**Kick-off: all-terrain four-wheel robot chassis**

University robotics laboratories and coastal services are tendering for a remote-controlled, battery-powered four-wheel base. It will carry research equipment and haul supplies over beaches, tracks and yards. We plan for 100 a year.

**Performance**
- Payload 100 kg, carried on top.
- 2 m/s on level ground, loose sand included.
- 36 V supply; 1,400 W for the drive in total.
- Turns round on the spot with full load, on concrete too.
- With full load, all four wheels stay on the ground when one stands on a 50 mm stone.
- With full load, nothing but the wheels comes within 60 mm of level ground.

**Size and mass**
- At most 800 mm long, 550 mm wide and 300 mm high without its load.
- At most 35 kg, so that two people can lift it into a van.

**Loads on any one wheel**
- 1,000 N lengthwise, from a kerb met head on.
- Three times its share of the laden weight, upward.

**Safety**
- A stop control on the machine, in reach of a bystander and clear of the load.
- From full speed with full load on level ground, it stops within 1 m once the stop is pressed or the supply fails. Losing the radio must also stop it.

**Surroundings and upkeep**
- Blown sand, dust and splashes from wet sand; no immersion.
- Tender terms ask that the owner's staff can change any wheel or drive motor in the field, with hand tools and without opening the body.
- The laboratories' equipment plugs in through an M12 A-coded connector carrying 36 V and CAN.

**Our means**
We are a small-batch machine builder with welding, CNC machining, sheet-metal work, 3D printing and an assembly shop. Foundries, moulders, platers, gear cutters, spring makers, electronics assemblers and the usual component dealers are within reach.

The designer's answer:

**1. What the ground asks of each wheel**

I budget 25 kg for the chassis. Laden, each wheel carries 125 × 9.81 / 4 = 307 N. Three times that is 920 N, and 993 N with the chassis at its 35 kg limit, so I size for 1,000 N upward as well as lengthwise.

A 240 mm tyre does 2 m/s at 160 rpm. If sand drags with a quarter of the load, a wheel needs 0.25 × 307 × 0.12 = 9.2 N m.

**2. Turning on the spot without steering gear**

Steered wheels at 30 degrees of lock sweep 92 mm each side of their centre, against 37.5 mm when straight. Inside the 550 mm limit that leaves about 180 mm for the body, and it still would not turn on the spot. So the two sides run at different speeds and the tyres skid.

With friction of 0.8, half the wheelbase at 225 mm and 299 mm from centre to wheel, each wheel needs 0.8 × 307 × 225/299 × 0.12 = 22 N m. This sets the motor's peak.

**3. A motor inside each wheel**

Motors in the body would need four shafts, each with two joints working through the suspension travel in sand. A gearless hub motor needs none.

A 6 inch rim has room for a 114 × 36 mm stator inside a 126 mm magnet ring, with a 0.5 mm air gap. It gives 10 N m rated and 24 N m peak. At 1 N m/A, full speed takes 16.8 V and 24 A through 0.63 ohm another 15 V: 32 V of the 36. Four motors of 350 W make 1,400 W. The price is heavy wheels below the springs.

**4. Keeping the tread flat**

A single swing arm, with its pivot 34 mm from the centreline and the wheel as far out as 550 mm allows, is 203 mm long. Over 42 mm of travel it tilts the wheel 12 degrees and lifts one edge of a 75 mm tyre by 15 mm. Two equal, parallel 110 mm arms, 72 mm apart, keep the wheel upright.

The arms are forked, with 8 mm prongs. A kerb puts about 250 N sideways on each prong. Even with no help from the outer end, 250 × 90 / 213 mm³ = 106 MPa, which 6061-T6 carries, as it yields at 240 MPa.

Every arm pivot is a fixed 12 mm hard-anodised sleeve, on which flanged plastic bushes turn. An 8 mm shoulder screw clamps the sleeve, so the screw itself never wears.

**5. Travel for both a full and an empty deck**

A coil-over shock, 100 mm between eyes and 63 N/mm, stands between the tower's ear and the upper arm, 80 mm from the arm's pivot. Laden, and with the chassis at a likely 29 kg, about 270 N a wheel is sprung: 270 × 109/47 = 626 N in the shock, or 10 mm of spring. The body sinks about 22 of its 42 mm.

A 50 mm stone twists the four wheels by a quarter of its height each way, 12.5 mm. That fits both ways.

**6. Towers that take the kerb**

The kerb's force acts up to 170 mm outboard of the inner pivots. Over two arms that is 85 N m each; on bushes 45.6 mm apart it makes 1.9 kN a bush. So each end has two 8 mm plates, 55 mm apart, which hold the arms' inner pins and the shocks' upper pins at both ends. Three spigoted posts, the pivot sleeves and the shock spacers tie them together.

**7. A closed body between the towers**

The body is an eight-sided tub: floor and walls of 3 mm 5052 sheet, closed at the ends by the towers' inner plates. It narrows towards the ends, which leaves room for a spanner on the arm pins' nuts. The 4 mm deck rests on walls, end rails and two crossbars. With 1,000 N on the middle of one crossbar, 1,000 × 224 / 4 / 554 mm³ = 101 MPa.

Three chevron vents a side are backed by foam against sand.

Four lashing eyes of 3 mm steel stand out from the walls, under the screws that hold the crossbars' ends. When two wheels meet a kerb, the load pushes forward with 2 × 1,000 × 100/125 = 1,600 N; a hard stop or a slope asks no more than the tyres' grip, 0.8 × 981 = 785 N. Two straps at 45 degrees take the 1,600 N and pull each eye up with 800 N: 800 × 13 / 51 mm³ = 204 MPa, which S355 carries. The harder pulled of an eye's two M4 screws holds 1.2 kN.

**8. One fixed axle, sealed by the wheel**

The axle stands still and the cable leaves through its bore. The tyre's middle falls between a 6004 and a 6202 bearing, so neither is overhung. The outer cover and a closed bearing cup shut the outboard side; the only shaft seal sits inboard.

At the upright's face the axle is 16 mm with an 8.5 mm bore: 1,000 × 45 / 370 mm³ = 122 MPa in bending. The nut's pull of 17 kN adds 17,000 / 144 mm² = 118 MPa. The 240 MPa together call for 42CrMo4, which yields at 650 MPa or more when quenched and tempered. A steel torque plate on two flats takes the motor's reaction.

**9. Power, stopping and cables**

- The 36 V, 12 Ah pack feeds an 80 A fuse, a contactor, a distribution block and two drivers. The drivers lie on thermal pads on the floor, each near its axle.
- Relays short the windings when the stop is pressed or the supply fails. The distance is 2 × 125 × 0.63 × 0.12² / 4 = 0.57 m.
- A stop button faces outward in a pod on each end plate. Its head ends 5.5 mm short of the tyres, so that a wall meets the tyres first. A single button facing up at the front could be reached from there only, and a load that overhangs that end would hide it. The two are wired in series.
- Each motor cable loops between the arms to a sealed plug on the bulkhead, outside the body.
- Leads to the gauge and stop buttons pass through glands.

**Making 100 a year**

- *Floor, deck, walls, tray, straps:* laser-cut 5052, bent where needed. Changes need no tooling.
- *Tower plates:* laser-cut 6061, with pin holes reamed and post seats milled.
- *Arms, uprights:* milled 6061, shaped for straight cuts and bores.
- *Rims, covers, cups, carriers, posts, sleeves, spacers:* turned 6061. 400 rims a year do not justify a casting die.
- *Crossbars, end rails, corner blocks:* sawn 6061 bar, drilled and tapped; the crossbars are milled out below.
- *Axles:* turned, milled and ground on the bearing and carrier seats.
- *Torque plates, lashing eyes:* laser-cut S355, the eyes bent, all zinc plated.
- *Stop pod, gauge case:* printed PA12, for their hollows and cable ways.
- *Bought:* tyres, stators, magnet rings, shocks, bearings, battery, switchgear, connectors and fasteners.

**Assembly and service**

1. Build each wheel on its axle: carrier, stator, inner cover with bearing and seal, then rim with tyre and outer cover.
2. Bolt the axle to its upright with washer, torque plate and lock nut.
3. Fit nuts, standoffs, blocks, switchgear and boards to the floor.
4. Build each tower on the bench with arms and shocks, and screw it to the floor.
5. Add walls, seam sealant, crossbars and lashing eyes.
6. Pin on the wheel units and plug them in.
7. Strap down the battery and close the deck.

To change a wheel with its drive, undo two shoulder screws and one plug.

**Check against the brief**

- *Payload 100 kg:* met for a load spread across the deck: the crossbars as above, and between them 1,000 × 160 / 4 / 613 mm³ = 65 MPa in the 4 mm deck, which yields at 130 MPa or more. A full-load test is to follow.
- *2 m/s on sand:* not shown yet, as the 9.2 of 10 N m rated rests on a guessed drag. At 29 kg, drag above 0.26 of the load calls for stronger motors, so it has to be measured on loose sand before they are ordered.
- *36 V, 1,400 W:* met in bursts only. At full speed 350 W a wheel takes 350 / 16.8 = 21 N m, twice the rated torque; the rated torque gives about 670 W in all. I must ask the buyer whether bursts will do; holding 1,400 W at 2 m/s takes motors rated for 21 N m. At about twice the 1.86 kg of each present motor, they would bring a 29 kg chassis to 36 kg, over the limit.
- *Spot turn on concrete:* unproven, 22 of 24 N m at a guessed friction of 0.8. This is thin, for short bursts only, and to be tested hot; at 29 kg, friction above 0.84 takes motors with a higher peak.
- *50 mm stone, laden:* met with the load centred; the lightest wheels keep about 120 N of sprung load.
- *60 mm clearance:* met at rest; the uprights are at 73 mm, less a few millimetres of tyre squash. When a jolt brings the shocks to their bumpers, the towers dip to 69 mm, less the squash. Bumpers squeezed to the shocks' full 24 mm stroke would let them down to 56 mm, a miss, so the bumpers' give in a jolt has to be worked out, and stiffer ones chosen if it is too much.
- *Size:* met; 690 mm long, 260 mm high over the gauge, and 483 mm wide when the arms pass level (470 mm at full droop).
- *Mass 35 kg:* open until weighed. The hub motors may push the 25 kg budget to about 29 kg, and the brakes named below come on top. At 29 kg sand would take 9.5 N m a wheel and a spot turn 22.8 N m, both within the motor only if my guesses of drag and friction hold; at 35 kg they would take 9.9 and 23.9 N m, with nothing to spare. Three times a wheel's load would be 950 N at 29 kg and 993 N at 35 kg, both within the 1,000 N I size for.
- *Kerb and triple load:* the arms and axle carry the kerb by calculation, and the axle the triple load by the same sum; that load puts 1,000 × 30 / 998 mm³ = 30 MPa in the upper arm at the shock's pin; the pins, bushes, towers and the bumper's give are to be tested.
- *Stop control:* met; each end has a button that faces outward, below the deck and clear of the load. The 320 mm between the tyres leaves ample room for a hand.
- *Stop in 1 m:* 0.57 m calculated, to be tested. Braking on loss of radio depends on the control board's software, and is to be tested too.
- *Sand and splashes:* to be tested; foam behind the vents stops sand better than water, and if splashes get through, the vents need baffles. On beaches the splashes are salt: the blackened screws will rust, and must change to zinc-flake coated ones.
- *Field wheel change, M12 port:* met; the port is fused at 1.5 A.

Weak spots, accepted except where I name a change:

- There is no friction brake. With shorted windings the laden chassis creeps down a 10 degree slope at about 0.5 m/s, so it must be chocked. At least two wheels need spring-applied brakes, released by power, that set only once the windings have slowed the chassis, and at its 35 kg limit together hold more than 135 × 9.81 × sin 10° × 0.12 = 28 N m; their room, mass and current have to be worked out.
- Empty, it rides about 1 mm off the top stop, so a wheel can lift on rough ground; a soft helper spring for each shock has to be worked out.
- Laden, the deck sinks below the tyre tops, so wide loads need packing up. So do loads longer than the deck, because the towers' ears stand 15 mm above it and the gauge 20 mm. Packing rails over 55 mm high, to clear the tyres at the shocks' full stroke, are still to be drawn.
- Level sand at full speed takes 620 W at the wheels and 4 × 9.2² × 0.63 = 210 W more in the windings. The 432 Wh pack lasts about half an hour.

The model below still lacks the brakes, and is not to be released for building until they are in. The buyer's answer on power is needed before motors are ordered.

design.py (build123d, millimetres) builds the pieces and their assembly, and ends with product, the parts list, where each made piece names the folder of its shop programs. Its other words: bodies: what moves as one, the first standing still; joins: how the copies of a body hold; joints: a tree, each at 0 in the pose drawn; stops: copies that meet at the end of a range; loops: pins that close a linkage; rolls: how it runs on the floor; springs: their two ends; cables: drawn only; order: each copy with the way it comes from, and how far; show: about six seconds of the product at work; along: threaded on before the wire is fixed; carries: the load of its use; yearly: how many are made in a year; spec: the ratings, loads, sizes and flows of such a product; drives: what moves each axis; tools: tool points with their payload. Part 1 of 3:

FILE: design.py
import math

from build123d import *


# All-terrain chassis: four hub motors, each on two parallel arms and a coil-over shock. x right, y forward, z up.

# Tyre
WHEELBASE = 450
TYRE_D, TYRE_W = 240, 75
SHOULDER_R, SHOULDER_Z = 114.5, 25.5  # where the round crown turns into the shoulder
TREAD_END_R, TREAD_END_Z = 105, 35.5
TREAD_WALL, SIDE_WALL, BEAD_W = 8, 5, 10
GROOVES, GROOVE_DEEP, GROOVE_W, GROOVE_BOW = 24, 2.5, 2.5, 6
GROOVE_ENDS = ((-26, 5), (26, 31))  # round the tyre, and across it
SIDE_RING_R, SIDE_RING_W, SIDE_RING_DEEP = 101, 1.5, 0.8  # the fine ring on each sidewall

# Rim; the wheel's pieces are drawn about z, outboard up, the tyre's middle at z = 0
BEAD_R, BEAD_Z = 76.2, 29  # 6 inch bead seat
LIP_R, LIP_Z = 84, 33
WELL_R, WELL_Z, SEAT_Z = 65.5, 13, 19  # drop centre for mounting the tyre
MOUTH_R, RECESS_R = 76, 72.5
INNER_FLOOR, OUTER_FLOOR = -30, 25  # faces for the two covers
WEB_R = 55  # bore for the outer cover's spigot
VALVE_AT, VALVE_ANGLE = 69, 270  # on the inboard face
VALVE_THREAD, VALVE_TAP, AIR_WAY = 5, 8.5, 18
VALVE_NECK, VALVE_HEX, VALVE_NOTCH = (7, 4.5), (8, 4.5), 8  # across and high; the notch in the inner cover
VALVE_STEM, VALVE_PITCH, VALVE_TIP, VALVE_CAP_GRIP = 7.7, 0.794, 22, 8  # ISO 4570 8V1, 13 clear for a pump's chuck

# Wheel covers
OUTER_COVER_R, OUTER_COVER_T, COVER_SKIN = 64, 5, 4
EDGE_SCREWS, EDGE_SCREW_R, NOTCH_W = 8, 59.5, 9
CUP_SCREWS, CUP_SCREW_R, CUP_SCREW_ANGLE = 4, 27, 12
HEAD_SINK, SPIGOT = 2, 3
BOSS_R, BOSS_H = 15.5, 2
CUP_R, CUP_FLANGE_R, CUP_FLANGE_T = 21, 32.5, 8
INNER_COVER_R, INNER_COVER_T = 73, 3.5  # its edge is its pilot
INNER_SCREWS, INNER_SCREW_R, INNER_TAP, COUNTERSINK_D = 6, 67.5, 8, 9  # for ISO 10642 M4
HUB_R, HUB_OUT, HUB_IN = 24.5, -38, -10  # bearing boss of the inner cover
PILOT_PLAY = 0.05  # on the diameter of spigots
BOND = 0.1  # on the diameter of bonded seats

# Motor
ROTOR_R, FLUX_R, MAGNET_R, MAGNETS = 63, 60, 57.5, 30
ROTOR_END, ROTOR_TOP = -22, 17
STATOR_R, STATOR_BORE_R, YOKE_R, SLOTS, TOOTH_W = 57, 38, 41.5, 27, 5
STACK_END, STACK_TOP = -20, 16
TANG_W, TANG_H, TANG_SLOT = 4, 1.2, 1.5  # a tang in the stack's bore times it to the Hall switches
COIL_IN, COIL_OUT, COIL_WS, COIL_HEAD = 42, 54, (9.2, 12), 4.5  # widths at the yoke and at the tips; height over the stack
CARRIER_IN, CARRIER_FLANGE_R, CARRIER_END = 33, 39.5, -25.5
CARRIER_WEB = (-2, 10)
WINDOWS, WINDOW_AT, WINDOW_D = 6, 24, 16
HALL_IN, HALL_OUT, HALL_HALF_ANGLE = 26, 60, 30
HALL_SCREW_R, HALL_SCREW_ANGLE, HALL_PADS_R = 36, 22, 28.5
BOARD_T = 1.6

# Axle and bearings
INNER_BEARING, INNER_BEARING_Z = (20, 42, 12, 27), -28  # 6004: bore, outside, width, over the inner ring
OUTER_BEARING, OUTER_BEARING_Z = (15, 35, 11, 21.4), 11  # 6202
JOURNAL_PLAY = 0.015  # g6: the standing inner rings slide on
SEAL_OD, SEAL_W = 35, 7
SHAFT_CLIP = (19, 1.2, 1.3)  # DIN 471: groove diameter, ring thickness, groove width
BORE_CLIP = (44.5, 1.75, 1.85)  # DIN 472
BEARING_GRIP, BEAD_GRIP = 0.015, 0.8  # interference of the turning outer rings (N7) and of the tyre, on the diameter
WAVE_H, WAVE_SQUEEZE = 1, 0.3  # working height of the wave washer, and how far it is drawn into the bearing
AXLE_D, AXLE_FLATS, AXLE_BORE, AXLE_PITCH = 16, 13, 8.5, 1.5
AXLE_SHOULDER, AXLE_END = -42, -102
AXLE_WASHER = (30, 17, 3)  # spreads the shoulder's 17 kN over the upright
AXLE_HOLE = AXLE_D + 0.03  # reamed over, to pass the thread
COLLAR_D, CARRIER_SEAT_D, PRESS = 25, 22, 0.07
KEY_W, KEY_L, KEY_Z, KEY_IN_SHAFT, KEY_IN_HUB = 6, 14, 1, 3.5, 2.8  # DIN 6885 A
WIRE_HOLE_D, WIRE_HOLE_Z = 8.3, -9  # the leads leave the axle's bore here
MOTOR_CABLE, GROMMET_D, GROMMET_L, GROMMET_FLANGE = 6.5, 8.8, 9, (11, 1.5)  # flange: diameter, thickness
TORQUE_T, TORQUE_W, TORQUE_SCREW_Z, FLAT_PLAY = 5, 26, 18.5, 0.3

# Suspension
ARM_L, DROOP = 110, 20
PIVOT_X, PIVOT_GAP = 34, 72
SHOCK_AT, SHOCK_L, EAR_X = 80, 100, 48
STROKE, FULL_STROKE = 18, 24  # to the bumper, and with the bumper squeezed
PIN_D, TOWER_PIN, ARM_PIN, PIN_THREAD = 8, 70, 50, 11  # ISO 7379; each shoulder ends inside its last plate, so that the nut clamps
BUSH_BORE, BUSH_OD, BUSH_L, BUSH_FLANGE_D, BUSH_FLANGE = 12, 14, 9, 20, 1
SLEEVE_D, SLEEVE_BORE, SLEEVE_SHORT = BUSH_BORE - 0.06, 8.1, 0.05  # sleeves slip into their forks, which the nuts draw in
END_PLAY = 0.4  # along each pivot
TOWER_GAP, PLATE_T = 55, 8
ARM_W, ARM_BAR = TOWER_GAP - 2 * BUSH_FLANGE - END_PLAY, 8
FORK_W = ARM_W - 2 * ARM_BAR
ARM_EYE_R, LOWER_TIP_R, FORK_R = 10, 8, 6
UPPER_FORK = 20  # from the inner pivot
LOWER_WINDOW, LOWER_FORK = (14, 54), 66  # the fork clears the axle's nut
UPRIGHT_R, UPRIGHT_W = 15, FORK_W - 2 * BUSH_FLANGE - END_PLAY
UPRIGHT_FLAT, UPRIGHT_TIP = 25, (8, PIVOT_GAP / 2 + 11, 8)  # half its flat faces; the corners of its tapered ends

AXLE_Z = TYRE_D / 2
OUTER_X = PIVOT_X + ARM_L * math.cos(math.radians(DROOP))
LOWER_Z = AXLE_Z - PIVOT_GAP / 2 + ARM_L * math.sin(math.radians(DROOP))
UPPER_Z = LOWER_Z + PIVOT_GAP
UPRIGHT_FACE = AXLE_SHOULDER - AXLE_WASHER[2]
WHEEL_X = OUTER_X + UPRIGHT_R - UPRIGHT_FACE
FOOT_X = PIVOT_X + SHOCK_AT * math.cos(math.radians(DROOP))
FOOT_Z = UPPER_Z - SHOCK_AT * math.sin(math.radians(DROOP))
SHOCK_LEAN = math.degrees(math.asin((FOOT_X - EAR_X) / SHOCK_L))
EAR_Z = FOOT_Z + SHOCK_L * math.cos(math.radians(SHOCK_LEAN))
EAR_REACH = math.hypot(EAR_X - PIVOT_X, EAR_Z - UPPER_Z)
OPEN_ANGLE, SHUT_ANGLE = (math.degrees(math.acos((EAR_REACH**2 + SHOCK_AT**2 - length**2) / (2 * EAR_REACH * SHOCK_AT))) for length in (SHOCK_L, SHOCK_L - STROKE))
BUMP = OPEN_ANGLE - SHUT_ANGLE  # the arms' swing until the bumper is met
SHOCK_SWING = math.degrees(math.asin((PIVOT_X + SHOCK_AT * math.cos(math.radians(DROOP - BUMP)) - EAR_X) / (SHOCK_L - STROKE))) - SHOCK_LEAN

# Shock, a bought coil-over, drawn along z from the upper eye
SHOCK_D, EYE_D, EYE_W, EYE_FLAT = 22, 20, 12, 10
TUBE_BORE, TUBE_END, GUIDE_L = 16, 50, 7
ROD_D, PISTON_T = 8, 6
SPRING_OD, SPRING_WIRE, SPRING_COILS = 33, 5, 4.5
SPRING_TOP, SPRING_FOOT = 22, 80
SEAT_D, SEAT_T, SPRING_PILOT_D, SPRING_PILOT_H = 34, 3, 22.5, 2
RING_D, RING_T, RING_NOTCHES, RING_NOTCH_D = 35, 4, 6, 5
BUMPER_D = 17
BUMPER_T = SPRING_FOOT - SPRING_PILOT_H - TUBE_END - STROKE
SPACER_D = 16

# Body
BELLY_Z, DECK_Z = 132, 240  # deck and tyres are level; the towers' ears and the gauge stand above them
DECK_T, BEND_R = 4, 3
SHEET_T = 3
SIDE_X, SIDE_Y, NOSE_X, DECK_Y = 115, 100, 50, 178
NOSE_Y = WHEELBASE / 2 - TOWER_GAP / 2 - PLATE_T
FACET = math.degrees(math.atan2(SIDE_X - NOSE_X, NOSE_Y - SIDE_Y))  # the wall's bend
FACET_L = math.hypot(SIDE_X - NOSE_X, NOSE_Y - SIDE_Y)
FLOOR_Z, WALL_TOP, INSIDE_X = BELLY_Z + SHEET_T, DECK_Z - DECK_T, SIDE_X - SHEET_T
SEAM = 0.5  # gap at the edges of sheets
VENTS, VENT_PITCH, VENT_Z, VENT_H, VENT_SWEEP, VENT_W = 3, 27, 195, 22, 10, 7
FILTER_L, FILTER_H, FOAM_T = 84, 32, 3
BAR_W, BAR_H, RAIL_W = 30, 20, 20  # flat bar for crossbars and blocks, square bar for the rails
CHANNEL, CHANNEL_DEEP = (192, 24, 6), 17  # under each crossbar: length, width, corner
CROSSBAR_Y, SCREW_PAIR, DECK_SCREW_X, DECK_TAP = 80, 16, 106, 7.5
TOP_SCREW_Z, LOW_SCREW_Z = WALL_TOP - 15, FLOOR_Z + BAR_H / 2
RAIL_ZS = (FLOOR_Z + BAR_H / 2, WALL_TOP - BAR_H / 2)
RAIL_SCREW_X, RAIL_FLOOR_SCREW, FACET_SCREW = 16, (26, 178), 8  # the last from the wall's end
BLOCK_X = INSIDE_X - BAR_H / 2
LASH_T, LASH_H, LASH_W, LASH_OUT, LASH_HOLE = 3, 22, 34, 24, (12, 13)  # hole: diameter, distance from the wall

# Towers
EAR_R, WAIST_X, WAIST_Z, PLATE_FOOT = 10, 46, 203, 11
NOTCH_X, NOTCH_Z = 30, 230
POST_D = 16
POST_SPIGOT, POST_SEAT, POST_TAP = (10, 2), 2.5, 16  # diameter and length; depth of its seat in each plate
POSTS = [(0, UPPER_Z), (-12, LOWER_Z), (12, LOWER_Z)]
SPARE_HOLE_D = 3
SPARE_HOLES = [(0, 157), (-40, 157), (40, 157)]  # for sensor brackets
GLAND_PITCH = 1.5
MOTOR_SOCKET, MOTOR_SOCKETS = 16, [(-14, 167), (14, 167)]  # M16 x 1.5
SOCKET_NOSE, PLUG_THREAD, PLUG_IN = 2, 12, 8  # the plug's ring screws in by M12 x 1
PLUG_D, PLUG_L = 13, 23  # it passes the upright, the torque plate and the axle's nut
LEAD_GLAND, LEAD_GLANDS = 12, [(-12, 209), (12, 209)]  # M12 x 1.5: each rides on its lead, whose plug passes the tapped hole; the front's second hole is plugged
LEAD_HOLE, LEAD_HOLE_AT = 11, (0, 208)  # in the end plate, for the stop button's lead

# A stop button on each tower; its pod is drawn at its height, its back at z = 0
STOP_Z, STOP_OUT, STOP_L = 200, 52, 34  # the head ends just short of the tyres
POD_R, POD_WALL, POD_DRAIN = 17, 3, (4, 10)  # drain: diameter, distance from the end plate
POD_SCREWS, POD_LUG, POD_LUG_T = ((22, 184), (22, 212)), (54, 12), 4

# Battery gauge on the rear tower, drawn at its height, its back flange at z = 0
GAUGE_X, GAUGE_TOP_X, GAUGE_LOW, GAUGE_TOP, GAUGE_FRONT = 36, 28, 221, 260, 8
GAUGE_BACK, HOOD_BACK, HOOD_T, HOOD_SLOT = 10, 23, 6, (34, 7)
LENS_X, LENS_TOP_X, LENS_LOW, LENS_STEP, LENS_TOP, LENS_T, LENS_GAP = 26, 14, 230, 248, 256, 3, 0.3
BARS, BAR_PITCH, GAUGE_BAR, GAUGE_BAR_DEEP = 5, 8.5, (3, 10), 1
GAUGE_SCREW, INSERT = (12, 225.5), (4, 3, 6)  # insert: outside, thread, length
GAUGE_BOARD, GAUGE_BOARD_Z, GAUGE_BOARD_SCREW_X, GAUGE_BOARD_SEAT = (49, 13), 239.5, 21.5, -3
WIRE_ROOM, GAUGE_WALL = (24, 11), 1.5  # behind the board
GAUGE_CABLE, GAUGE_HOLE, GAUGE_GROMMET = 3, 5, (8, 1.5)  # the grommet's flanges: diameter, thickness
AERIAL_D, AERIAL_L, AERIAL_AT = 3, 50, (255, -5)  # across the top of the case, the highest place on the chassis

# Battery and electrics
BATTERY = (186, 76, 70)  # 10S4P
TRAY_T, TRAY_L, TRAY_H, PAD_GAP = 2, 220, 25, 2
STRAP_W, STRAP_Y, STRAP_SCREW_X = 20, 20, 104
BATTERY_Z = FLOOR_Z + TRAY_T + PAD_GAP
STANDOFF_L = 8
BOARD_Z = BELLY_Z + STANDOFF_L
DRIVER, DRIVER_Y, CONTROL, CONTROL_Y = (132, 68), 125, (110, 40), -66
WING_X, WING_LOW, WING_TOP = 91, -37, -9  # the driver's wings carry its brake relays
BOARD_HOLE_EDGE, DRIVER_PROP_X, CONTROL_PROP_X = 4, 26, -11.5  # more screws beside the sockets
PHASE_SOCKET, HALL_SOCKET, POWER_SOCKET, BUS_SOCKET = (56, 0), (44, 29), (0, -28), (0, 29)  # on the driver
CONTROL_SOCKETS = {"supply": (-40, 14), "coil": (-26, 14), "payload": (-10, 14), "radio": (6, 14), "front bus": (22, 14), "front stop": (38, 15), "rear stop": (38, -14), "switch": (-38, -14), "gauge": (0, -14), "rear bus": (22, -14)}
THERMAL_PAD, THERMAL_PAD_X = (14, 48, 6), 43  # squeezed to 5 under the transistors
POWER_ROW_Y, FOOT_T = 66, 4
FUSE_X, CONTACTOR_X, BUSBAR_X, UNIT_SCREWS = -60, 0, 60, 46
PANEL_HOLE = 16.2  # for the 16 mm switches and sockets
PORT_AT, SWITCH_AT, CHARGE_AT = (62, 190), (-62, 200), (-62, 172)  # y and z on the left wall
RECEIVER = (36, 12, 18)
LEAD_FUSE, LEAD_FUSE_AT = (30, 12, 16), {"control": (-58, 1), "precharge": (0, 1), "charge": (-70, -1)}  # x, and which crossbar

PITCH = {3: 0.5, 4: 0.7, 5: 0.8, 6: 1}
CLEAR = {3: 3.4, 4: 4.5, 5: 5.5, 6: 6.6}
TAP_DEPTH = {3: 5.5, 4: 8.5, 5: 10.5, 6: 14}
LOW, HIGH = (Align.CENTER, Align.CENTER, Align.MIN), (Align.CENTER, Align.CENTER, Align.MAX)
SIDES = (-1, 1)


def outline(corners, plane=Plane.XY):
    """A sketch through corners; a third number rounds that corner or, if negative, chamfers it."""
    with BuildSketch(plane) as sketch:
        Polygon(*[c[:2] for c in corners], align=None)
        for x, y, size in (c for c in corners if len(c) == 3):
            corner = sketch.vertices().sort_by_distance((x, y, 0))[0]
            fillet(corner, size) if size > 0 else chamfer(corner, -size)
    return sketch.sketch


def both_sides(half):
    """The corners of the right half, and their mirror image."""
    return [*half, *[(-x, *rest) for x, *rest in reversed(half)]]


def turned(corners):
    return outline(corners, Plane.XZ)


def tapped(d, depth=None):
    """A blind thread at the current places, drilled three pitches deeper."""
    depth = depth or TAP_DEPTH[d]
    Cylinder(d / 2, depth, align=HIGH, mode=Mode.SUBTRACT)
    Cylinder((d - PITCH[d]) / 2, depth + 3 * PITCH[d], align=HIGH, mode=Mode.SUBTRACT)


def circles(part, d):
    return [e for e in part.edges().filter_by(GeomType.CIRCLE) if abs(2 * e.radius - d) < 0.001]


def polar(r, angle):
    return r * math.cos(math.radians(angle)), r * math.sin(math.radians(angle))


def facet_x(y, inset=0):
    """Half the body's width at y, inset from the wall's outside."""
    return SIDE_X - (y - SIDE_Y) * math.tan(math.radians(FACET)) - inset / math.cos(math.radians(FACET))


def bend_y(inset):
    return SIDE_Y - inset * math.tan(math.radians(FACET / 2))


def facet_screw(sx, sy, z, inset=0):
    """The plane of a screw that holds a wall's slanted end to a rail."""
    nx, ny = polar(1, FACET)
    return Plane((sx * (NOSE_X + FACET_SCREW * ny - inset * nx), sy * (NOSE_Y - FACET_SCREW * nx - inset * ny), z), z_dir=(sx * nx, sy * ny, 0))


def board_holes(size):
    return [(sx * (size[0] / 2 - BOARD_HOLE_EDGE), sy * (size[1] / 2 - BOARD_HOLE_EDGE)) for sx in SIDES for sy in SIDES]


PAIRS = [sy * CROSSBAR_Y + s * SCREW_PAIR / 2 for sy in SIDES for s in SIDES]
DECK_SCREWS = [(sx * DECK_SCREW_X, y) for sx in SIDES for y in PAIRS]
SIDE_SCREWS = [(y, z) for z in (LOW_SCREW_Z, TOP_SCREW_Z) for y in PAIRS]
FLOOR_SCREWS = [(sx * x, sy * y) for x, y in (RAIL_FLOOR_SCREW, (BLOCK_X, CROSSBAR_Y)) for sx in SIDES for sy in SIDES]
STRAP_SCREWS = [(sx * STRAP_SCREW_X, sy * STRAP_Y) for sx in SIDES for sy in SIDES]
POWER_SCREWS = [(x + s * UNIT_SCREWS / 2, POWER_ROW_Y) for x in (FUSE_X, CONTACTOR_X, BUSBAR_X) for s in SIDES]
DRIVER_HOLES = both_sides([max(board_holes(DRIVER)), (WING_X - BOARD_HOLE_EDGE, (WING_LOW + WING_TOP) / 2), *[(DRIVER_PROP_X, s * (DRIVER[1] / 2 - BOARD_HOLE_EDGE)) for s in SIDES]])
CONTROL_HOLES = board_holes(CONTROL) + [(CONTROL_PROP_X, BOARD_HOLE_EDGE - CONTROL[1] / 2)]
STANDOFFS = [(x, s * (DRIVER_Y + y)) for s in SIDES for x, y in DRIVER_HOLES] + [(x, CONTROL_Y + y) for x, y in CONTROL_HOLES]
PIVOTS = [(s * PIVOT_X, z) for s in SIDES for z in (LOWER_Z, UPPER_Z)] + [(s * EAR_X, EAR_Z) for s in SIDES]
RAIL_SCREWS = [(s * RAIL_SCREW_X, z) for z in RAIL_ZS for s in SIDES]
HALL_SCREWS = [polar(HALL_SCREW_R, s * HALL_SCREW_ANGLE) for s in SIDES]
CLINCH_HOLE, STANDOFF_HOLE = 5.4, 4.2  # for M4 clinch nuts and M3 standoffs


# Body


def make_deck():
    edge = [(facet_x(DECK_Y), -DECK_Y, 3), (SIDE_X, -SIDE_Y, BEND_R + SHEET_T), (SIDE_X, SIDE_Y, BEND_R + SHEET_T), (facet_x(DECK_Y), DECK_Y, 3)]
    with BuildPart() as deck:
        extrude(outline(both_sides(edge)), amount=DECK_T)
        with Locations(*DECK_SCREWS):
            Hole(CLEAR[4] / 2)
    return deck.part


def make_floor():
    inset, end = SHEET_T + SEAM, NOSE_Y - SEAM
    edge = [(facet_x(end, inset), -end, 2), (SIDE_X - inset, -bend_y(inset), BEND_R), (SIDE_X - inset, bend_y(inset), BEND_R), (facet_x(end, inset), end, 2)]
    with BuildPart() as floor:
        extrude(outline(both_sides(edge)), amount=SHEET_T)
        for places, d in ((FLOOR_SCREWS, CLEAR[5]), (STRAP_SCREWS + POWER_SCREWS, CLINCH_HOLE), (STANDOFFS, STANDOFF_HOLE)):
            with Locations(*places):
                Hole(d / 2)
    return floor.part


def chevron(y):
    """The corners of one vent, as y and z."""
    tip, tail, half = y - (VENT_SWEEP + VENT_W) / 2, y + (VENT_SWEEP - VENT_W) / 2, VENT_H / 2
    return [(tip, VENT_Z, 1), (tail, VENT_Z - half, 1), (tail + VENT_W, VENT_Z - half, 1), (tip + VENT_W, VENT_Z, 1), (tail + VENT_W, VENT_Z + half, 1), (tail, VENT_Z + half, 1)]


VENT_YS = [(k - (VENTS - 1) / 2) * VENT_PITCH for k in range(VENTS)]


def wall_end():
    """The outer and the inner corner of a wall's square-cut end."""
    nx, ny = polar(1, FACET)
    return [(NOSE_X + SEAM * ny - inset * nx, NOSE_Y - SEAM * nx - inset * ny) for inset in (0, SHEET_T)]


def side_wall(side, panel_holes=()):
    half = [(SIDE_X, SIDE_Y, BEND_R + SHEET_T), *wall_end(), (INSIDE_X, bend_y(SHEET_T), BEND_R)]
    plan = [(side * x, s * y, *r) for s in SIDES for x, y, *r in half[::s]]
    face = Plane.YZ.offset(side * (SIDE_X - SHEET_T / 2))
    with BuildPart() as wall:
        extrude(outline(plan, Plane.XY.offset(BELLY_Z)), amount=WALL_TOP - BELLY_Z)
        for y in VENT_YS:
            extrude(outline(chevron(y), face), amount=SHEET_T, both=True, mode=Mode.SUBTRACT)
        with BuildSketch(face):
            with Locations(*SIDE_SCREWS):
                Circle(CLEAR[4] / 2)
            for place in panel_holes:
                with Locations(place):
                    Circle(PANEL_HOLE / 2)
        extrude(amount=SHEET_T, both=True, mode=Mode.SUBTRACT)
        with Locations(*[facet_screw(side, sy, z) for sy in SIDES for z in RAIL_ZS]):
            Hole(CLEAR[5] / 2, 2 * SHEET_T)
    return wall.part


def make_right_wall():
    return side_wall(1)


def make_left_wall():
    return side_wall(-1, (PORT_AT, SWITCH_AT, CHARGE_AT))


def make_seam_bead():
    with BuildPart() as bead:  # fills the wedge between a wall's end and the bulkhead
        extrude(outline([(facet_x(NOSE_Y, SHEET_T), NOSE_Y), *wall_end()[::-1], (NOSE_X, NOSE_Y)]), amount=(WALL_TOP - BELLY_Z) / 2, both=True)
    return bead.part


def make_vent_filter():
    with BuildPart() as foam:  # keeps sand out of the vents
        with BuildSketch():
            RectangleRounded(FILTER_L, FILTER_H, 3)
        extrude(amount=FOAM_T)
    return foam.part


def make_crossbar():
    with BuildPart() as bar:
        Box(2 * INSIDE_X, BAR_W, BAR_H, align=HIGH)
        with BuildSketch(Plane.XY.offset(-BAR_H)):
            RectangleRounded(*CHANNEL)
        extrude(amount=CHANNEL_DEEP, mode=Mode.SUBTRACT)
        with GridLocations(2 * DECK_SCREW_X, SCREW_PAIR, 2, 2):
            tapped(4, DECK_TAP)
        with Locations(*[Plane((s * INSIDE_X, t * SCREW_PAIR / 2, TOP_SCREW_Z - WALL_TOP), z_dir=(s, 0, 0)) for s in SIDES for t in SIDES]):
            tapped(4)
    return bar.part


def make_corner_block():
    with BuildPart() as block:
        Box(BAR_H, BAR_W, BAR_H)
        with Locations(*[Plane((BAR_H / 2, s * SCREW_PAIR / 2, 0), z_dir=(1, 0, 0)) for s in SIDES]):
            tapped(4)
        with Locations(Plane((0, 0, -BAR_H / 2), z_dir=(0, 0, -1))):
            tapped(5)
    return block.part


def make_lashing_eye():
    t, (hole, out) = LASH_T, LASH_HOLE
    with BuildPart() as eye:  # an angle on the wall, its top at z = 0; straps hook into its outer leg
        extrude(outline([(0, -LASH_H), (t, -LASH_H), (t, -t, t), (LASH_OUT, -t), (LASH_OUT, 0), (0, 0, 2 * t)], Plane.XZ.offset(-LASH_W / 2)), amount=LASH_W)
        fillet(eye.edges().filter_by(Axis.Z).group_by(Axis.X)[-1], 6)
        with Locations((out, 0, 0)):
            Hole(hole / 2)
        with Locations(*[Plane((t, s * SCREW_PAIR / 2, TOP_SCREW_Z - WALL_TOP), z_dir=(1, 0, 0)) for s in SIDES]):
            Hole(CLEAR[4] / 2, 2 * t)
    return eye.part


def make_end_rail():
    with BuildPart() as rail:
        extrude(outline(both_sides([(facet_x(y, SHEET_T), y) for y in (NOSE_Y - RAIL_W, NOSE_Y)])), amount=BAR_H / 2, both=True)
        with Locations(*[Plane((s * RAIL_SCREW_X, NOSE_Y, 0), z_dir=(0, 1, 0)) for s in SIDES]):
            tapped(6)
        with Locations(*[facet_screw(s, 1, 0, SHEET_T) for s in SIDES]):
            tapped(5)
        with Locations(*[Plane((s * RAIL_FLOOR_SCREW[0], RAIL_FLOOR_SCREW[1], -BAR_H / 2), z_dir=(0, 0, -1)) for s in SIDES]):
            tapped(5)
    return rail.part


# Towers


def tower_plate(half_width, waist_z, notch_x, notch_z):
    """The outline of both tower plates: a waist for the arms, and two ears for the shocks."""
    with BuildSketch() as plate:
        Polygon(*both_sides([(half_width, LOWER_Z - PLATE_FOOT), (half_width, waist_z), (notch_x, notch_z)]), align=None)
        fillet(plate.vertices().group_by(Axis.Y)[0], PLATE_FOOT)
        ear = Vector(EAR_X, EAR_Z)
        roots = [Vector(half_width, waist_z), Vector(notch_x, notch_z)]
        touch = [ear + ((root - ear).normalized() * EAR_R).rotate(Axis.Z, turn * math.degrees(math.acos(EAR_R / (root - ear).length))) for root, turn in zip(roots, (1, -1))]
        with BuildLine():
            Polyline(touch[1], roots[1], roots[0], touch[0])
            ThreePointArc(touch[0], ear + (0, EAR_R), touch[1])
        mirror(make_face(), about=Plane.YZ)
        fillet([v for v in plate.vertices() if min((Vector(abs(v.X), v.Y) - root).length for root in roots) < 0.01], 4)
    return plate.sketch


def post_seats(z, facing):
    with Locations(*[Plane((x, y, z), z_dir=(0, 0, facing)) for x, y in POSTS]):
        CounterSinkHole(POST_SPIGOT[0] / 2, POST_SPIGOT[0] / 2 + 0.5, POST_SEAT, counter_sink_angle=90)


def make_end_plate():
    with BuildPart() as plate:
        extrude(tower_plate(WAIST_X, WAIST_Z, NOTCH_X, NOTCH_Z), amount=PLATE_T)
        for places, d in ((PIVOTS, PIN_D), (POSTS, CLEAR[6]), (SPARE_HOLES, SPARE_HOLE_D), ([LEAD_HOLE_AT], LEAD_HOLE), (both_sides([GAUGE_SCREW]), CLEAR[3]), (both_sides(POD_SCREWS), 4)):
            with Locations(*places):
                Hole(d / 2)
        post_seats(0, -1)
    return plate.part


def make_bulkhead():
    with BuildPart() as plate:
        extrude(tower_plate(NOSE_X, WALL_TOP - BAR_H, NOTCH_X, WALL_TOP), amount=PLATE_T)
        for places, d in ((PIVOTS, PIN_D), (POSTS + RAIL_SCREWS, CLEAR[6]), (MOTOR_SOCKETS, MOTOR_SOCKET), (LEAD_GLANDS, LEAD_GLAND)):
            with Locations(*places):
                Hole(d / 2)
        post_seats(PLATE_T, 1)
    return plate.part


def make_tower_post():
    spigot, length = (POST_SPIGOT[0] - PILOT_PLAY) / 2, POST_SPIGOT[1]
    low = [(0, -length), (spigot, -length, -0.5), (spigot, 0), (POST_D / 2, 0, -0.5)]
    with BuildPart() as post:
        revolve(turned([*low, *[(r, TOWER_GAP - z, *c) for r, z, *c in reversed(low)]]), Axis.Z)
        with Locations(Plane.XY.offset(TOWER_GAP + length), Plane((0, 0, -length), z_dir=(0, 0, -1))):
            tapped(6, POST_TAP)
    return post.part


def make_stop_pod():
    with BuildPart() as pod:  # a round hood that holds the switch out between the tyres, open at the back
        with BuildSketch():
            with Locations(*[(0, z) for _, z in POD_SCREWS]):
                RectangleRounded(*POD_LUG, 4)
        extrude(amount=POD_LUG_T)
        with Locations((0, STOP_Z, 0)):
            Cylinder(POD_R, STOP_OUT, align=LOW)
            Cylinder(POD_R - POD_WALL, STOP_OUT - POD_WALL, align=LOW, mode=Mode.SUBTRACT)
        with Locations((0, STOP_Z, STOP_OUT)):
            Hole(PANEL_HOLE / 2, POD_WALL)
        with Locations(Plane((0, STOP_Z - POD_R, POD_DRAIN[1]), z_dir=(0, -1, 0))):
            Hole(POD_DRAIN[0] / 2, 2 * POD_WALL)
        with Locations(*both_sides(POD_SCREWS)):
            Hole(CLEAR[4] / 2)
    return pod.part


# Arms: the inner pivot is the y axis, the arm points along x


def arm_side(tip_r):
    slope = math.degrees(math.asin((ARM_EYE_R - tip_r) / ARM_L))
    (x0, z0), (x1, z1) = polar(ARM_EYE_R, 90 - slope), polar(tip_r, 90 - slope)
    with BuildSketch(Plane.XZ) as side:
        with BuildLine():
            ThreePointArc((x0, z0), (-ARM_EYE_R, 0), (x0, -z0))
            Line((x0, -z0), (ARM_L + x1, -z1))
            ThreePointArc((ARM_L + x1, -z1), (ARM_L + tip_r, 0), (ARM_L + x1, z1))
            Line((ARM_L + x1, z1), (x0, z0))
        make_face()
    return side.sketch


def arm(tip_r, pins, windows):
    with BuildPart() as link:
        extrude(arm_side(tip_r), amount=ARM_W / 2, both=True)
        with BuildSketch(Plane.XZ):
            Circle(BUSH_OD / 2)
            with Locations(*[(x, 0) for x in pins]):
                Circle(PIN_D / 2)
        extrude(amount=ARM_W, both=True, mode=Mode.SUBTRACT)
        chamfer(circles(link, BUSH_OD) + circles(link, PIN_D), 0.5)
        with BuildSketch():
            for start, end in windows:
                with Locations(((start + end) / 2, 0)):
                    RectangleRounded(end - start, FORK_W, FORK_R)
        extrude(amount=2 * ARM_EYE_R, both=True, mode=Mode.SUBTRACT)
    return link.part


FORK_END = ARM_L + ARM_EYE_R + 2 * FORK_R


def make_upper_arm():
    return arm(ARM_EYE_R, (SHOCK_AT, ARM_L), [(UPPER_FORK, FORK_END)])


def make_lower_arm():
    return arm(LOWER_TIP_R, (ARM_L,), [LOWER_WINDOW, (LOWER_FORK, FORK_END)])


def make_upright():
    upper = [(UPRIGHT_R, UPRIGHT_FLAT, 10), UPRIGHT_TIP]
    with BuildPart() as upright:
        extrude(outline(both_sides([*[(x, -z, r) for x, z, r in upper[::-1]], *upper]), Plane.XZ), amount=UPRIGHT_W / 2, both=True)
        with Locations(*[Plane.XZ.shift_origin((0, 0, s * PIVOT_GAP / 2)) for s in SIDES]):
            Hole(BUSH_OD / 2)
        with Locations(Plane.YZ):
            Hole(AXLE_HOLE / 2)
        chamfer(circles(upright, BUSH_OD) + circles(upright, AXLE_HOLE), 0.5)
        with Locations(*[Plane((-UPRIGHT_R, 0, s * TORQUE_SCREW_Z), z_dir=(-1, 0, 0)) for s in SIDES]):
            tapped(5)
    return upright.part


def make_torque_plate():
    with BuildPart() as plate:  # takes the motor's reaction from the axle's flats
        with BuildSketch():
            RectangleRounded(2 * (TORQUE_SCREW_Z + 6), TORQUE_W, 10)
            with GridLocations(2 * TORQUE_SCREW_Z, 0, 2, 1):
                Circle(CLEAR[5] / 2, mode=Mode.SUBTRACT)
            with BuildSketch(mode=Mode.SUBTRACT):
                Circle((AXLE_D + FLAT_PLAY) / 2)
                Rectangle(2 * AXLE_D, AXLE_FLATS + FLAT_PLAY, mode=Mode.INTERSECT)
        extrude(amount=TORQUE_T)
    return plate.part


def sleeve(steps):
    """steps: the outside's corners from one end to the other; both ends have a lead-in, inside and out."""
    (r0, z0), *middle, (r1, z1) = steps
    with BuildPart() as part:
        revolve(turned([(SLEEVE_BORE / 2, z0, -0.3), (r0, z0, -0.3), *middle, (r1, z1, -0.3), (SLEEVE_BORE / 2, z1, -0.3)]), Axis.Z)
    return part.part


def make_tower_sleeve():
    return sleeve([(SLEEVE_D / 2, 0), (SLEEVE_D / 2, TOWER_GAP - SLEEVE_SHORT)])


def make_arm_sleeve():
    return sleeve([(SLEEVE_D / 2, 0), (SLEEVE_D / 2, FORK_W - SLEEVE_SHORT)])


def spacer(gap):
    """Two meet in the middle of a shock's eye, which turns on their spigots."""
    shoulder = (EYE_W + END_PLAY) / 2
    return sleeve([(SLEEVE_D / 2, 0), (SLEEVE_D / 2, shoulder), (SPACER_D / 2, shoulder, -0.3), (SPACER_D / 2, (gap - SLEEVE_SHORT) / 2)])


def make_long_spacer():
    return spacer(TOWER_GAP)


def make_short_spacer():
    return spacer(FORK_W)


# Shock

PISTON_Z, BUMPER_SEAT = TUBE_END - GUIDE_L, SPRING_FOOT - SPRING_PILOT_H


def eye(z):
    """Two flats and the lined bore across a ball end."""
    with Locations(*[(0, s * (EYE_W + SHOCK_D) / 2, z) for s in SIDES]):
        Box(2 * SHOCK_D, SHOCK_D, 2 * EYE_FLAT, mode=Mode.SUBTRACT)
    with Locations(*[Plane((0, s * EYE_W / 2, z), z_dir=(0, s, 0)) for s in SIDES]):
        CounterSinkHole(BUSH_BORE / 2, BUSH_BORE / 2 + 0.4, EYE_W / 2, counter_sink_angle=90)


def make_shock_body():
    guide, floor = ROD_D / 2 + 0.02, PISTON_Z - PISTON_T - FULL_STROKE
    with BuildPart() as body:  # threaded M22 x 1 for the rings; valves, gas room, rebound buffer, seals and wiper are left out
        Sphere(EYE_D / 2)
        revolve(turned([(0, 0), (EYE_D / 2, 0), (SHOCK_D / 2, EYE_FLAT + 2), (SHOCK_D / 2, TUBE_END, -0.8), (guide, TUBE_END), (guide, PISTON_Z),
                        (TUBE_BORE / 2, PISTON_Z), (TUBE_BORE / 2, floor), (0, floor)]), Axis.Z)
        eye(0)
    return body.part


def make_shock_rod():
    piston, under = TUBE_BORE / 2 - 0.02, SPRING_FOOT + SEAT_T
    with BuildPart() as rod:  # with the spring's seat and the lower eye
        revolve(turned([(0, PISTON_Z - PISTON_T), (piston, PISTON_Z - PISTON_T), (piston, PISTON_Z), (ROD_D / 2, PISTON_Z), (ROD_D / 2, BUMPER_SEAT), (SPRING_PILOT_D / 2, BUMPER_SEAT, -0.8),
                        (SPRING_PILOT_D / 2, SPRING_FOOT), (SEAT_D / 2, SPRING_FOOT), (SEAT_D / 2, under, -0.5), (EYE_D / 2, under, 2), (EYE_D / 2, SHOCK_L), (0, SHOCK_L)]), Axis.Z)
        with Locations((0, 0, SHOCK_L)):
            Sphere(EYE_D / 2)
        eye(SHOCK_L)
    return rod.part


def make_preload_ring():
    with BuildPart() as ring:  # two are jammed against each other with hook spanners
        with BuildSketch():
            Circle(RING_D / 2)
            Circle(SHOCK_D / 2, mode=Mode.SUBTRACT)
            with PolarLocations(RING_D / 2, RING_NOTCHES):
                Circle(RING_NOTCH_D / 2, mode=Mode.SUBTRACT)
        extrude(amount=RING_T)
    return ring.part


def tube(outside, bore, length, lead_in=0):
    with BuildPart() as ring:
        Cylinder(outside / 2, length, align=LOW)
        if lead_in:
            chamfer(ring.edges().filter_by(GeomType.CIRCLE), lead_in)
        Hole(bore / 2)
    return ring.part


def make_shock_spring():
    fitted, radius, turns = SPRING_FOOT - SPRING_TOP, (SPRING_OD - SPRING_WIRE) / 2, SPRING_COILS + 2
    closed = SPRING_WIRE + 0.2  # rise of each end turn

    def rise(turn):
        return closed * (min(turn, 1) + max(turn - turns + 1, 0)) + (fitted - 2 * closed) * min(max(turn - 1, 0), SPRING_COILS) / SPRING_COILS

    with BuildPart() as spring:  # as fitted, its ends closed and ground
        with BuildLine():
            path = Spline([(*polar(radius, 30 * k), rise(k / 12)) for k in range(round(12 * turns) + 1)])
        with BuildSketch(Plane(path @ 0, z_dir=path % 0)):
            Circle(SPRING_WIRE / 2)
        sweep()
        Box(2 * SPRING_OD, 2 * SPRING_OD, fitted, align=LOW, mode=Mode.INTERSECT)
    return spring.part


def make_bumper():
    return tube(BUMPER_D, ROD_D, BUMPER_T, 1)


# Wheel


def carcass(inset):
    """The tyre's section from its equator to the beads' level, inset from the tread."""
    with BuildSketch(Plane.XZ) as section:
        with BuildLine():
            crown = ThreePointArc((SHOULDER_R - inset, -SHOULDER_Z + inset / 2), (TYRE_D / 2 - inset, 0), (SHOULDER_R - inset, SHOULDER_Z - inset / 2))
            for s, end in zip(SIDES, (0, 1)):
                TangentArc(crown @ end, (TREAD_END_R - inset / 2, s * (TREAD_END_Z - inset)), tangent=(crown % end) * s)
            Polyline((TREAD_END_R - inset / 2, TREAD_END_Z - inset), (BEAD_R, 0), (TREAD_END_R - inset / 2, inset - TREAD_END_Z))
        make_face()
    return section.sketch


def tread_groove():
    """One groove, pointed at both ends, that sweeps from the crown out over the shoulder."""
    with BuildPart() as groove:
        with BuildSketch(Plane.YZ.offset(TREAD_END_R - 10)):
            with BuildLine():
                SagittaArc(*GROOVE_ENDS, -GROOVE_BOW)
                SagittaArc(*GROOVE_ENDS, GROOVE_W - GROOVE_BOW)
            make_face()
        extrude(amount=TYRE_D / 4)
        revolve(carcass(GROOVE_DEEP), Axis.Z, mode=Mode.SUBTRACT)
    return groove.part


def make_tyre():
    guard, bulge, toe = LIP_R + 4, (LIP_R + TREAD_END_R) / 2 + 2, BEAD_R - BEAD_GRIP / 2
    with BuildPart() as tyre:
        revolve(carcass(0), Axis.Z)
        with BuildSketch(Plane.XZ):  # sidewalls, rim guards and beads
            with BuildLine():
                for s in SIDES:
                    ThreePointArc((TREAD_END_R, s * TREAD_END_Z), (bulge, s * TYRE_W / 2), (guard, s * (TREAD_END_Z - 0.5)))
                    Polyline((guard, s * (TREAD_END_Z - 0.5)), (guard - 1, s * TREAD_END_Z), (LIP_R + 1.5, s * TREAD_END_Z), (LIP_R + 0.3, s * LIP_Z), (LIP_R + 0.3, s * BEAD_Z),
                             (BEAD_R + 2, s * BEAD_Z), (toe, s * (BEAD_Z - 2)), (toe, 0))
                Line((TREAD_END_R, TREAD_END_Z), (TREAD_END_R, -TREAD_END_Z))
            make_face()
        revolve(axis=Axis.Z)
        air = [(BEAD_R - 1, BEAD_Z - BEAD_W), (LIP_R, BEAD_Z - BEAD_W + 2), (bulge, TYRE_W / 2 - SIDE_WALL + 2, 8), (SHOULDER_R - TREAD_WALL + 1, SHOULDER_Z, 8), (TYRE_D / 2 - TREAD_WALL, 8, 20)]
        revolve(turned([*air, *[(r, -z, *f) for r, z, *f in reversed(air)]]), Axis.Z, mode=Mode.SUBTRACT)
        with BuildSketch(Plane.XZ):  # the groove round the crown, and the sidewalls' rings
            with Locations((TYRE_D / 2, 0)):
                Rectangle(2 * GROOVE_DEEP, 2)
            with GridLocations(0, TYRE_W, 1, 2):
                with Locations((SIDE_RING_R, 0)):
                    Rectangle(SIDE_RING_W, 3 * SIDE_RING_DEEP)
        revolve(axis=Axis.Z, mode=Mode.SUBTRACT)
        groove = tread_groove()
        for half, offset in ((groove, 0), (groove.mirror(Plane.XY), 180 / GROOVES)):
            with PolarLocations(0, GROOVES, start_angle=offset):
                add(half, mode=Mode.SUBTRACT)
    return tyre.part


def rim_blank():
    tyre_side = [(LIP_R, LIP_Z, 1.5), (LIP_R, BEAD_Z, 1.5), (BEAD_R, BEAD_Z, 2), (BEAD_R, SEAT_Z, 3), (WELL_R, WELL_Z, 4)]
    motor_side = [(INNER_COVER_R, -LIP_Z, -0.5), (INNER_COVER_R, INNER_FLOOR), (ROTOR_R, INNER_FLOOR, -0.5), (ROTOR_R, ROTOR_TOP), (WEB_R, ROTOR_TOP), (WEB_R, OUTER_FLOOR, -0.5),
                  (RECESS_R, OUTER_FLOOR), (RECESS_R, LIP_Z - (MOUTH_R - RECESS_R)), (MOUTH_R, LIP_Z)]
    with BuildPart() as rim:
        revolve(turned([*tyre_side, *[(r, -z, *f) for r, z, *f in reversed(tyre_side)], *motor_side]), Axis.Z)
    return rim.part


def make_rim():
    with BuildPart() as rim:
        add(rim_blank())
        with Locations(Plane.XY.offset(OUTER_FLOOR)):
            with PolarLocations(EDGE_SCREW_R, EDGE_SCREWS):
                Hole(2, OUTER_FLOOR - ROTOR_TOP)
        with Locations(Plane((*polar(VALVE_AT, VALVE_ANGLE), INNER_FLOOR), z_dir=(0, 0, -1))):
            tapped(VALVE_THREAD, VALVE_TAP)
            Hole((VALVE_THREAD - PITCH[VALVE_THREAD]) / 2, AIR_WAY)  # on into the well
        with Locations(*[Plane((*polar(INNER_SCREW_R, k * 360 / INNER_SCREWS), INNER_FLOOR), z_dir=(0, 0, -1)) for k in range(INNER_SCREWS)]):
            tapped(4, INNER_TAP)
    return rim.part


COVER_FACE = OUTER_FLOOR + OUTER_COVER_T
CUP_FACE = COVER_FACE - COVER_SKIN


def outer_cover_blank():
    spigot, end = WEB_R - PILOT_PLAY / 2, OUTER_FLOOR - SPIGOT
    with BuildPart() as cover:
        revolve(turned([(BOSS_R, COVER_FACE), (OUTER_COVER_R, COVER_FACE, 1), (OUTER_COVER_R, OUTER_FLOOR), (spigot, OUTER_FLOOR), (spigot, end, -0.5), (WEB_R - 4, end), (WEB_R - 4, CUP_FACE, 1), (BOSS_R, CUP_FACE, -0.5)]), Axis.Z)
    return cover.part


def make_outer_cover():
    with BuildPart() as cover:
        add(outer_cover_blank())
        with BuildSketch(Plane.XY.offset(COVER_FACE)):  # the heads of the edge screws lie in notches
            with PolarLocations(EDGE_SCREW_R + NOTCH_W / 2, EDGE_SCREWS):
                SlotCenterToCenter(NOTCH_W, NOTCH_W)
        extrude(amount=-HEAD_SINK, mode=Mode.SUBTRACT)
        with Locations(Plane.XY.offset(COVER_FACE)):
            with PolarLocations(EDGE_SCREW_R, EDGE_SCREWS):
                Hole(CLEAR[4] / 2)
            with PolarLocations(CUP_SCREW_R, CUP_SCREWS, start_angle=CUP_SCREW_ANGLE):
                CounterBoreHole(CLEAR[4] / 2, NOTCH_W / 2, HEAD_SINK)
    return cover.part


AXLE_TOP = OUTER_BEARING_Z + OUTER_BEARING[2]
CUP_FLOOR, CUP_RELIEF_R = AXLE_TOP + 1.5, 15  # clear of the axle and the inner ring


def bearing_cup_blank():
    boss, top, under, bore = BOSS_R - PILOT_PLAY / 2, COVER_FACE + BOSS_H, CUP_FACE - CUP_FLANGE_T, (OUTER_BEARING[1] - BEARING_GRIP) / 2
    with BuildPart() as cup:  # its closed end is the boss in the middle of the wheel
        revolve(turned([(0, top), (boss, top, -0.8), (boss, CUP_FACE), (CUP_FLANGE_R, CUP_FACE, -0.5), (CUP_FLANGE_R, under, -0.5), (CUP_R, under, 1), (CUP_R, OUTER_BEARING_Z, -0.5),
                        (bore, OUTER_BEARING_Z, -0.5), (bore, AXLE_TOP), (CUP_RELIEF_R, AXLE_TOP), (CUP_RELIEF_R, CUP_FLOOR), (0, CUP_FLOOR)]), Axis.Z)
    return cup.part


def make_bearing_cup():
    with BuildPart() as cup:
        add(bearing_cup_blank())
        with PolarLocations(CUP_SCREW_R, CUP_SCREWS, start_angle=CUP_SCREW_ANGLE):
            Hole(2)
    return cup.part


BEARING_TOP = INNER_BEARING_Z + INNER_BEARING[2]
INNER_FACE = INNER_FLOOR - INNER_COVER_T


def inner_cover_blank():
    edge, bore, groove = INNER_COVER_R - PILOT_PLAY / 2, (INNER_BEARING[1] - BEARING_GRIP) / 2, BORE_CLIP[0] / 2
    with BuildPart() as cover:
        revolve(turned([(SEAL_OD / 2, HUB_OUT, -0.8), (HUB_R - 2, HUB_OUT), (HUB_R + 2, INNER_FACE), (edge, INNER_FACE, -0.3), (edge, INNER_FLOOR, -0.5),
                        (HUB_R, INNER_FLOOR, 1), (HUB_R, HUB_IN, -0.5), (bore, HUB_IN, -0.8), (bore, BEARING_TOP + BORE_CLIP[2]), (groove, BEARING_TOP + BORE_CLIP[2]), (groove, BEARING_TOP), (bore, BEARING_TOP),
                        (bore, INNER_BEARING_Z), (SEAL_OD / 2, INNER_BEARING_Z)]), Axis.Z)
    return cover.part


def make_inner_cover():
    with BuildPart() as cover:
        add(inner_cover_blank())
        with Locations(*[Plane((*polar(INNER_SCREW_R, k * 360 / INNER_SCREWS), INNER_FACE), z_dir=(0, 0, -1)) for k in range(INNER_SCREWS)]):
            CounterSinkHole(CLEAR[4] / 2, COUNTERSINK_D / 2, counter_sink_angle=90)
        with BuildSketch(Plane.XY.offset(INNER_FACE)):
            with PolarLocations(VALVE_AT + VALVE_NOTCH / 2, 1, start_angle=VALVE_ANGLE):
                SlotCenterToCenter(VALVE_NOTCH, VALVE_NOTCH)
        extrude(amount=INNER_COVER_T, mode=Mode.SUBTRACT)
    return cover.part


UPRIGHT_BACK = UPRIGHT_FACE - 2 * UPRIGHT_R
JOURNALS = (INNER_BEARING[0] - JOURNAL_PLAY, CARRIER_SEAT_D + PRESS, OUTER_BEARING[0] - JOURNAL_PLAY)


def axle_blank(grinding_stock=0):
    stub, (inner, seat, outer) = AXLE_D / 2, (d / 2 + grinding_stock for d in JOURNALS)
    groove = (INNER_BEARING_Z - SHAFT_CLIP[2], INNER_BEARING_Z)
    with BuildPart() as axle:
        revolve(turned([(0, AXLE_END), (stub, AXLE_END, -1), (stub, AXLE_SHOULDER, 0.5), (inner, AXLE_SHOULDER, -0.5), (inner, groove[0]), (SHAFT_CLIP[0] / 2, groove[0]), (SHAFT_CLIP[0] / 2, groove[1]), (inner, groove[1]),
                        (inner, BEARING_TOP), (COLLAR_D / 2, BEARING_TOP), (COLLAR_D / 2, CARRIER_WEB[0]), (seat, CARRIER_WEB[0]), (seat, CARRIER_WEB[1], -0.5),
                        (outer, CARRIER_WEB[1]), (outer, AXLE_TOP, -0.8), (0, AXLE_TOP)]), Axis.Z)
    return axle.part


AXLE_BORE_END = WIRE_HOLE_Z + AXLE_BORE / 2 + 1


def make_axle():
    with BuildPart() as axle:
        add(axle_blank())
        with Locations((0, 0, AXLE_END)):
            Cylinder(AXLE_BORE / 2, AXLE_BORE_END - AXLE_END, align=LOW, mode=Mode.SUBTRACT)
        with Locations(*[(0, s * (AXLE_FLATS + AXLE_D) / 2, UPRIGHT_BACK + 1) for s in SIDES]):
            Box(AXLE_D, AXLE_D, 2 * AXLE_D, align=HIGH, mode=Mode.SUBTRACT)
        with Locations(Plane((COLLAR_D / 2, 0, WIRE_HOLE_Z), z_dir=(1, 0, 0))):
            Cylinder(WIRE_HOLE_D / 2, COLLAR_D / 2, align=HIGH, mode=Mode.SUBTRACT)
        with BuildSketch(Plane.YZ.offset(KEY_IN_SHAFT - CARRIER_SEAT_D / 2)):
            with Locations((0, KEY_Z)):
                SlotOverall(KEY_L, KEY_W, rotation=90)
        extrude(amount=-COLLAR_D, mode=Mode.SUBTRACT)
    return axle.part

def carrier_blank():
    seat, bore = STATOR_BORE_R - BOND / 2, CARRIER_SEAT_D / 2
    with BuildPart() as carrier:
        revolve(turned([(CARRIER_IN, CARRIER_END, -0.5), (CARRIER_FLANGE_R, CARRIER_END, -0.5), (CARRIER_FLANGE_R, STACK_END), (seat, STACK_END), (seat, STACK_TOP, -0.8), (CARRIER_IN + 1, STACK_TOP), (CARRIER_IN + 1, CARRIER_WEB[1], 1),
                        (bore, CARRIER_WEB[1]), (bore, CARRIER_WEB[0], -0.6), (CARRIER_IN, CARRIER_WEB[0], 1)]), Axis.Z)
    return carrier.part


def make_stator_carrier():
    with BuildPart() as carrier:
        add(carrier_blank())
        with PolarLocations(WINDOW_AT, WINDOWS, start_angle=180 / WINDOWS):
            Hole(WINDOW_D / 2)
        Box(CARRIER_SEAT_D / 2 + KEY_IN_HUB, KEY_W, 2 * STACK_TOP, align=(Align.MAX, Align.CENTER, Align.CENTER), mode=Mode.SUBTRACT)
        with Locations((TANG_SLOT - STATOR_BORE_R, 0, STACK_TOP)):
            Box(TANG_W, TANG_W, STACK_TOP - CARRIER_END, align=(Align.MAX, Align.CENTER, Align.MAX), mode=Mode.SUBTRACT)
        with Locations(*[Plane((x, y, CARRIER_END), z_dir=(0, 0, -1)) for x, y in HALL_SCREWS]):
            tapped(3)
    return carrier.part


def make_stator_stack():
    with BuildPart() as stack:
        with BuildSketch(Plane.XY.offset(STACK_END)):
            Circle(STATOR_R)
            Circle(STATOR_R - 2, mode=Mode.SUBTRACT)
            with PolarLocations(STATOR_R, SLOTS, start_angle=180 / SLOTS):
                Rectangle(6, 2.5, mode=Mode.SUBTRACT)
            with PolarLocations((STATOR_BORE_R + STATOR_R) / 2, SLOTS):
                Rectangle(STATOR_R - STATOR_BORE_R - 2, TOOTH_W)
            Circle(YOKE_R)
            Circle(STATOR_BORE_R, mode=Mode.SUBTRACT)
            with Locations((-STATOR_BORE_R, 0)):
                Rectangle(2 * TANG_H, TANG_W - PILOT_PLAY)
        extrude(amount=STACK_TOP - STACK_END)
    return stack.part


def make_stator_winding():
    length, middle = STACK_TOP - STACK_END, (STACK_TOP + STACK_END) / 2
    with BuildPart() as coil:
        for r, width in zip((COIL_IN, COIL_OUT), COIL_WS):
            with BuildSketch(Plane.YZ.offset(r)):
                RectangleRounded(width, length + 2 * COIL_HEAD, COIL_HEAD - 0.5)
        loft()
        Box(2 * STATOR_R, TOOTH_W, length, mode=Mode.SUBTRACT)
    with BuildPart() as winding:
        with Locations((0, 0, middle)):
            with PolarLocations(0, SLOTS):
                add(coil.part)
        with BuildSketch(Plane.XY.offset(STACK_END - COIL_HEAD + 1)):  # the links from coil to coil
            Circle(COIL_IN + 2)
            Circle(COIL_IN - 1, mode=Mode.SUBTRACT)
        extrude(amount=2)
    return winding.part


def make_magnet_ring():
    with BuildPart() as rotor:
        with BuildSketch(Plane.XY.offset(ROTOR_END)):
            Circle(ROTOR_R - BOND / 2)
            Circle(MAGNET_R, mode=Mode.SUBTRACT)
            with PolarLocations(MAGNET_R, MAGNETS):
                Rectangle(2 * (FLUX_R - MAGNET_R), 1, mode=Mode.SUBTRACT)
        extrude(amount=ROTOR_TOP - ROTOR_END)
    return rotor.part


def make_hall_board():
    with BuildPart() as board:
        with BuildSketch():
            with BuildLine():
                for r in (HALL_IN, HALL_OUT):
                    CenterArc((0, 0), r, -HALL_HALF_ANGLE, 2 * HALL_HALF_ANGLE)
                for s in SIDES:
                    Line(polar(HALL_IN, s * HALL_HALF_ANGLE), polar(HALL_OUT, s * HALL_HALF_ANGLE))
            make_face()
            with Locations(*HALL_SCREWS):
                Circle(1.6, mode=Mode.SUBTRACT)
        extrude(amount=BOARD_T)
    return board.part


# Gauge


def lens_outline(inset, z=0):
    corners = [(LENS_X - inset, LENS_LOW + inset, 2), (LENS_X - inset, LENS_STEP - inset, 2), (LENS_TOP_X - inset, LENS_STEP - inset, 2), (LENS_TOP_X - inset, LENS_TOP - inset, 2)]
    return outline(both_sides(corners), Plane.XY.offset(z))


LENS_SEAT = GAUGE_FRONT - LENS_T - 1


def make_gauge_case():
    with BuildPart() as case:
        extrude(outline(both_sides([(GAUGE_X, GAUGE_LOW, 8), (GAUGE_X, LENS_STEP, 6), (GAUGE_TOP_X, GAUGE_TOP, 2)])), amount=GAUGE_FRONT)
        chamfer(case.faces().sort_by(Axis.Z)[-1].edges(), 1.2)
        extrude(outline(both_sides([(GAUGE_TOP_X, NOTCH_Z + 0.5, 2), (GAUGE_TOP_X, GAUGE_TOP, 2)])), amount=-GAUGE_BACK)
        with BuildSketch(Plane.XZ.offset(-GAUGE_TOP)):  # the hood, with its slot
            with Locations((0, -HOOD_BACK / 2)):
                RectangleRounded(2 * GAUGE_TOP_X - 4, HOOD_BACK, 2)
            with Locations((0, -(HOOD_BACK + GAUGE_BACK) / 2 + 1)):
                SlotOverall(*HOOD_SLOT, mode=Mode.SUBTRACT)
        extrude(amount=HOOD_T)
        extrude(lens_outline(0, LENS_SEAT), amount=GAUGE_FRONT, mode=Mode.SUBTRACT)
        with BuildSketch(Plane.XY.offset(LENS_SEAT)):  # room for the board
            with Locations((0, GAUGE_BOARD_Z)):
                Rectangle(GAUGE_BOARD[0] + 1, GAUGE_BOARD[1] + 1)
        extrude(amount=GAUGE_BOARD_SEAT - LENS_SEAT, mode=Mode.SUBTRACT)
        with Locations((0, GAUGE_BOARD_Z, 0)):  # closed at the back but for the lead's grommet
            Box(*WIRE_ROOM, GAUGE_BACK - GAUGE_WALL, align=HIGH, mode=Mode.SUBTRACT)
            Hole(GAUGE_HOLE / 2, GAUGE_BACK)
        with Locations(Plane((-GAUGE_TOP_X, *AERIAL_AT), z_dir=(-1, 0, 0))):
            Cylinder(AERIAL_D / 2 + 0.2, AERIAL_L, align=HIGH, mode=Mode.SUBTRACT)
        with Locations(*[(s * GAUGE_BOARD_SCREW_X, GAUGE_BOARD_Z, GAUGE_BOARD_SEAT) for s in SIDES]):
            Cylinder(0.85, 5.5, align=HIGH, mode=Mode.SUBTRACT)
        with Locations(*both_sides([GAUGE_SCREW])):
            Cylinder(INSERT[0] / 2, INSERT[2] + 0.5, align=LOW, mode=Mode.SUBTRACT)
    return case.part


BAR_XS = [(k - (BARS - 1) / 2) * BAR_PITCH for k in range(BARS)]
GAUGE_BARS = [(x, GAUGE_BOARD_Z - 2, GAUGE_BAR[1]) for x in BAR_XS] + [(s * BAR_PITCH * 2 / 3, LENS_STEP + 2.5, 6) for s in SIDES]  # x, height, length
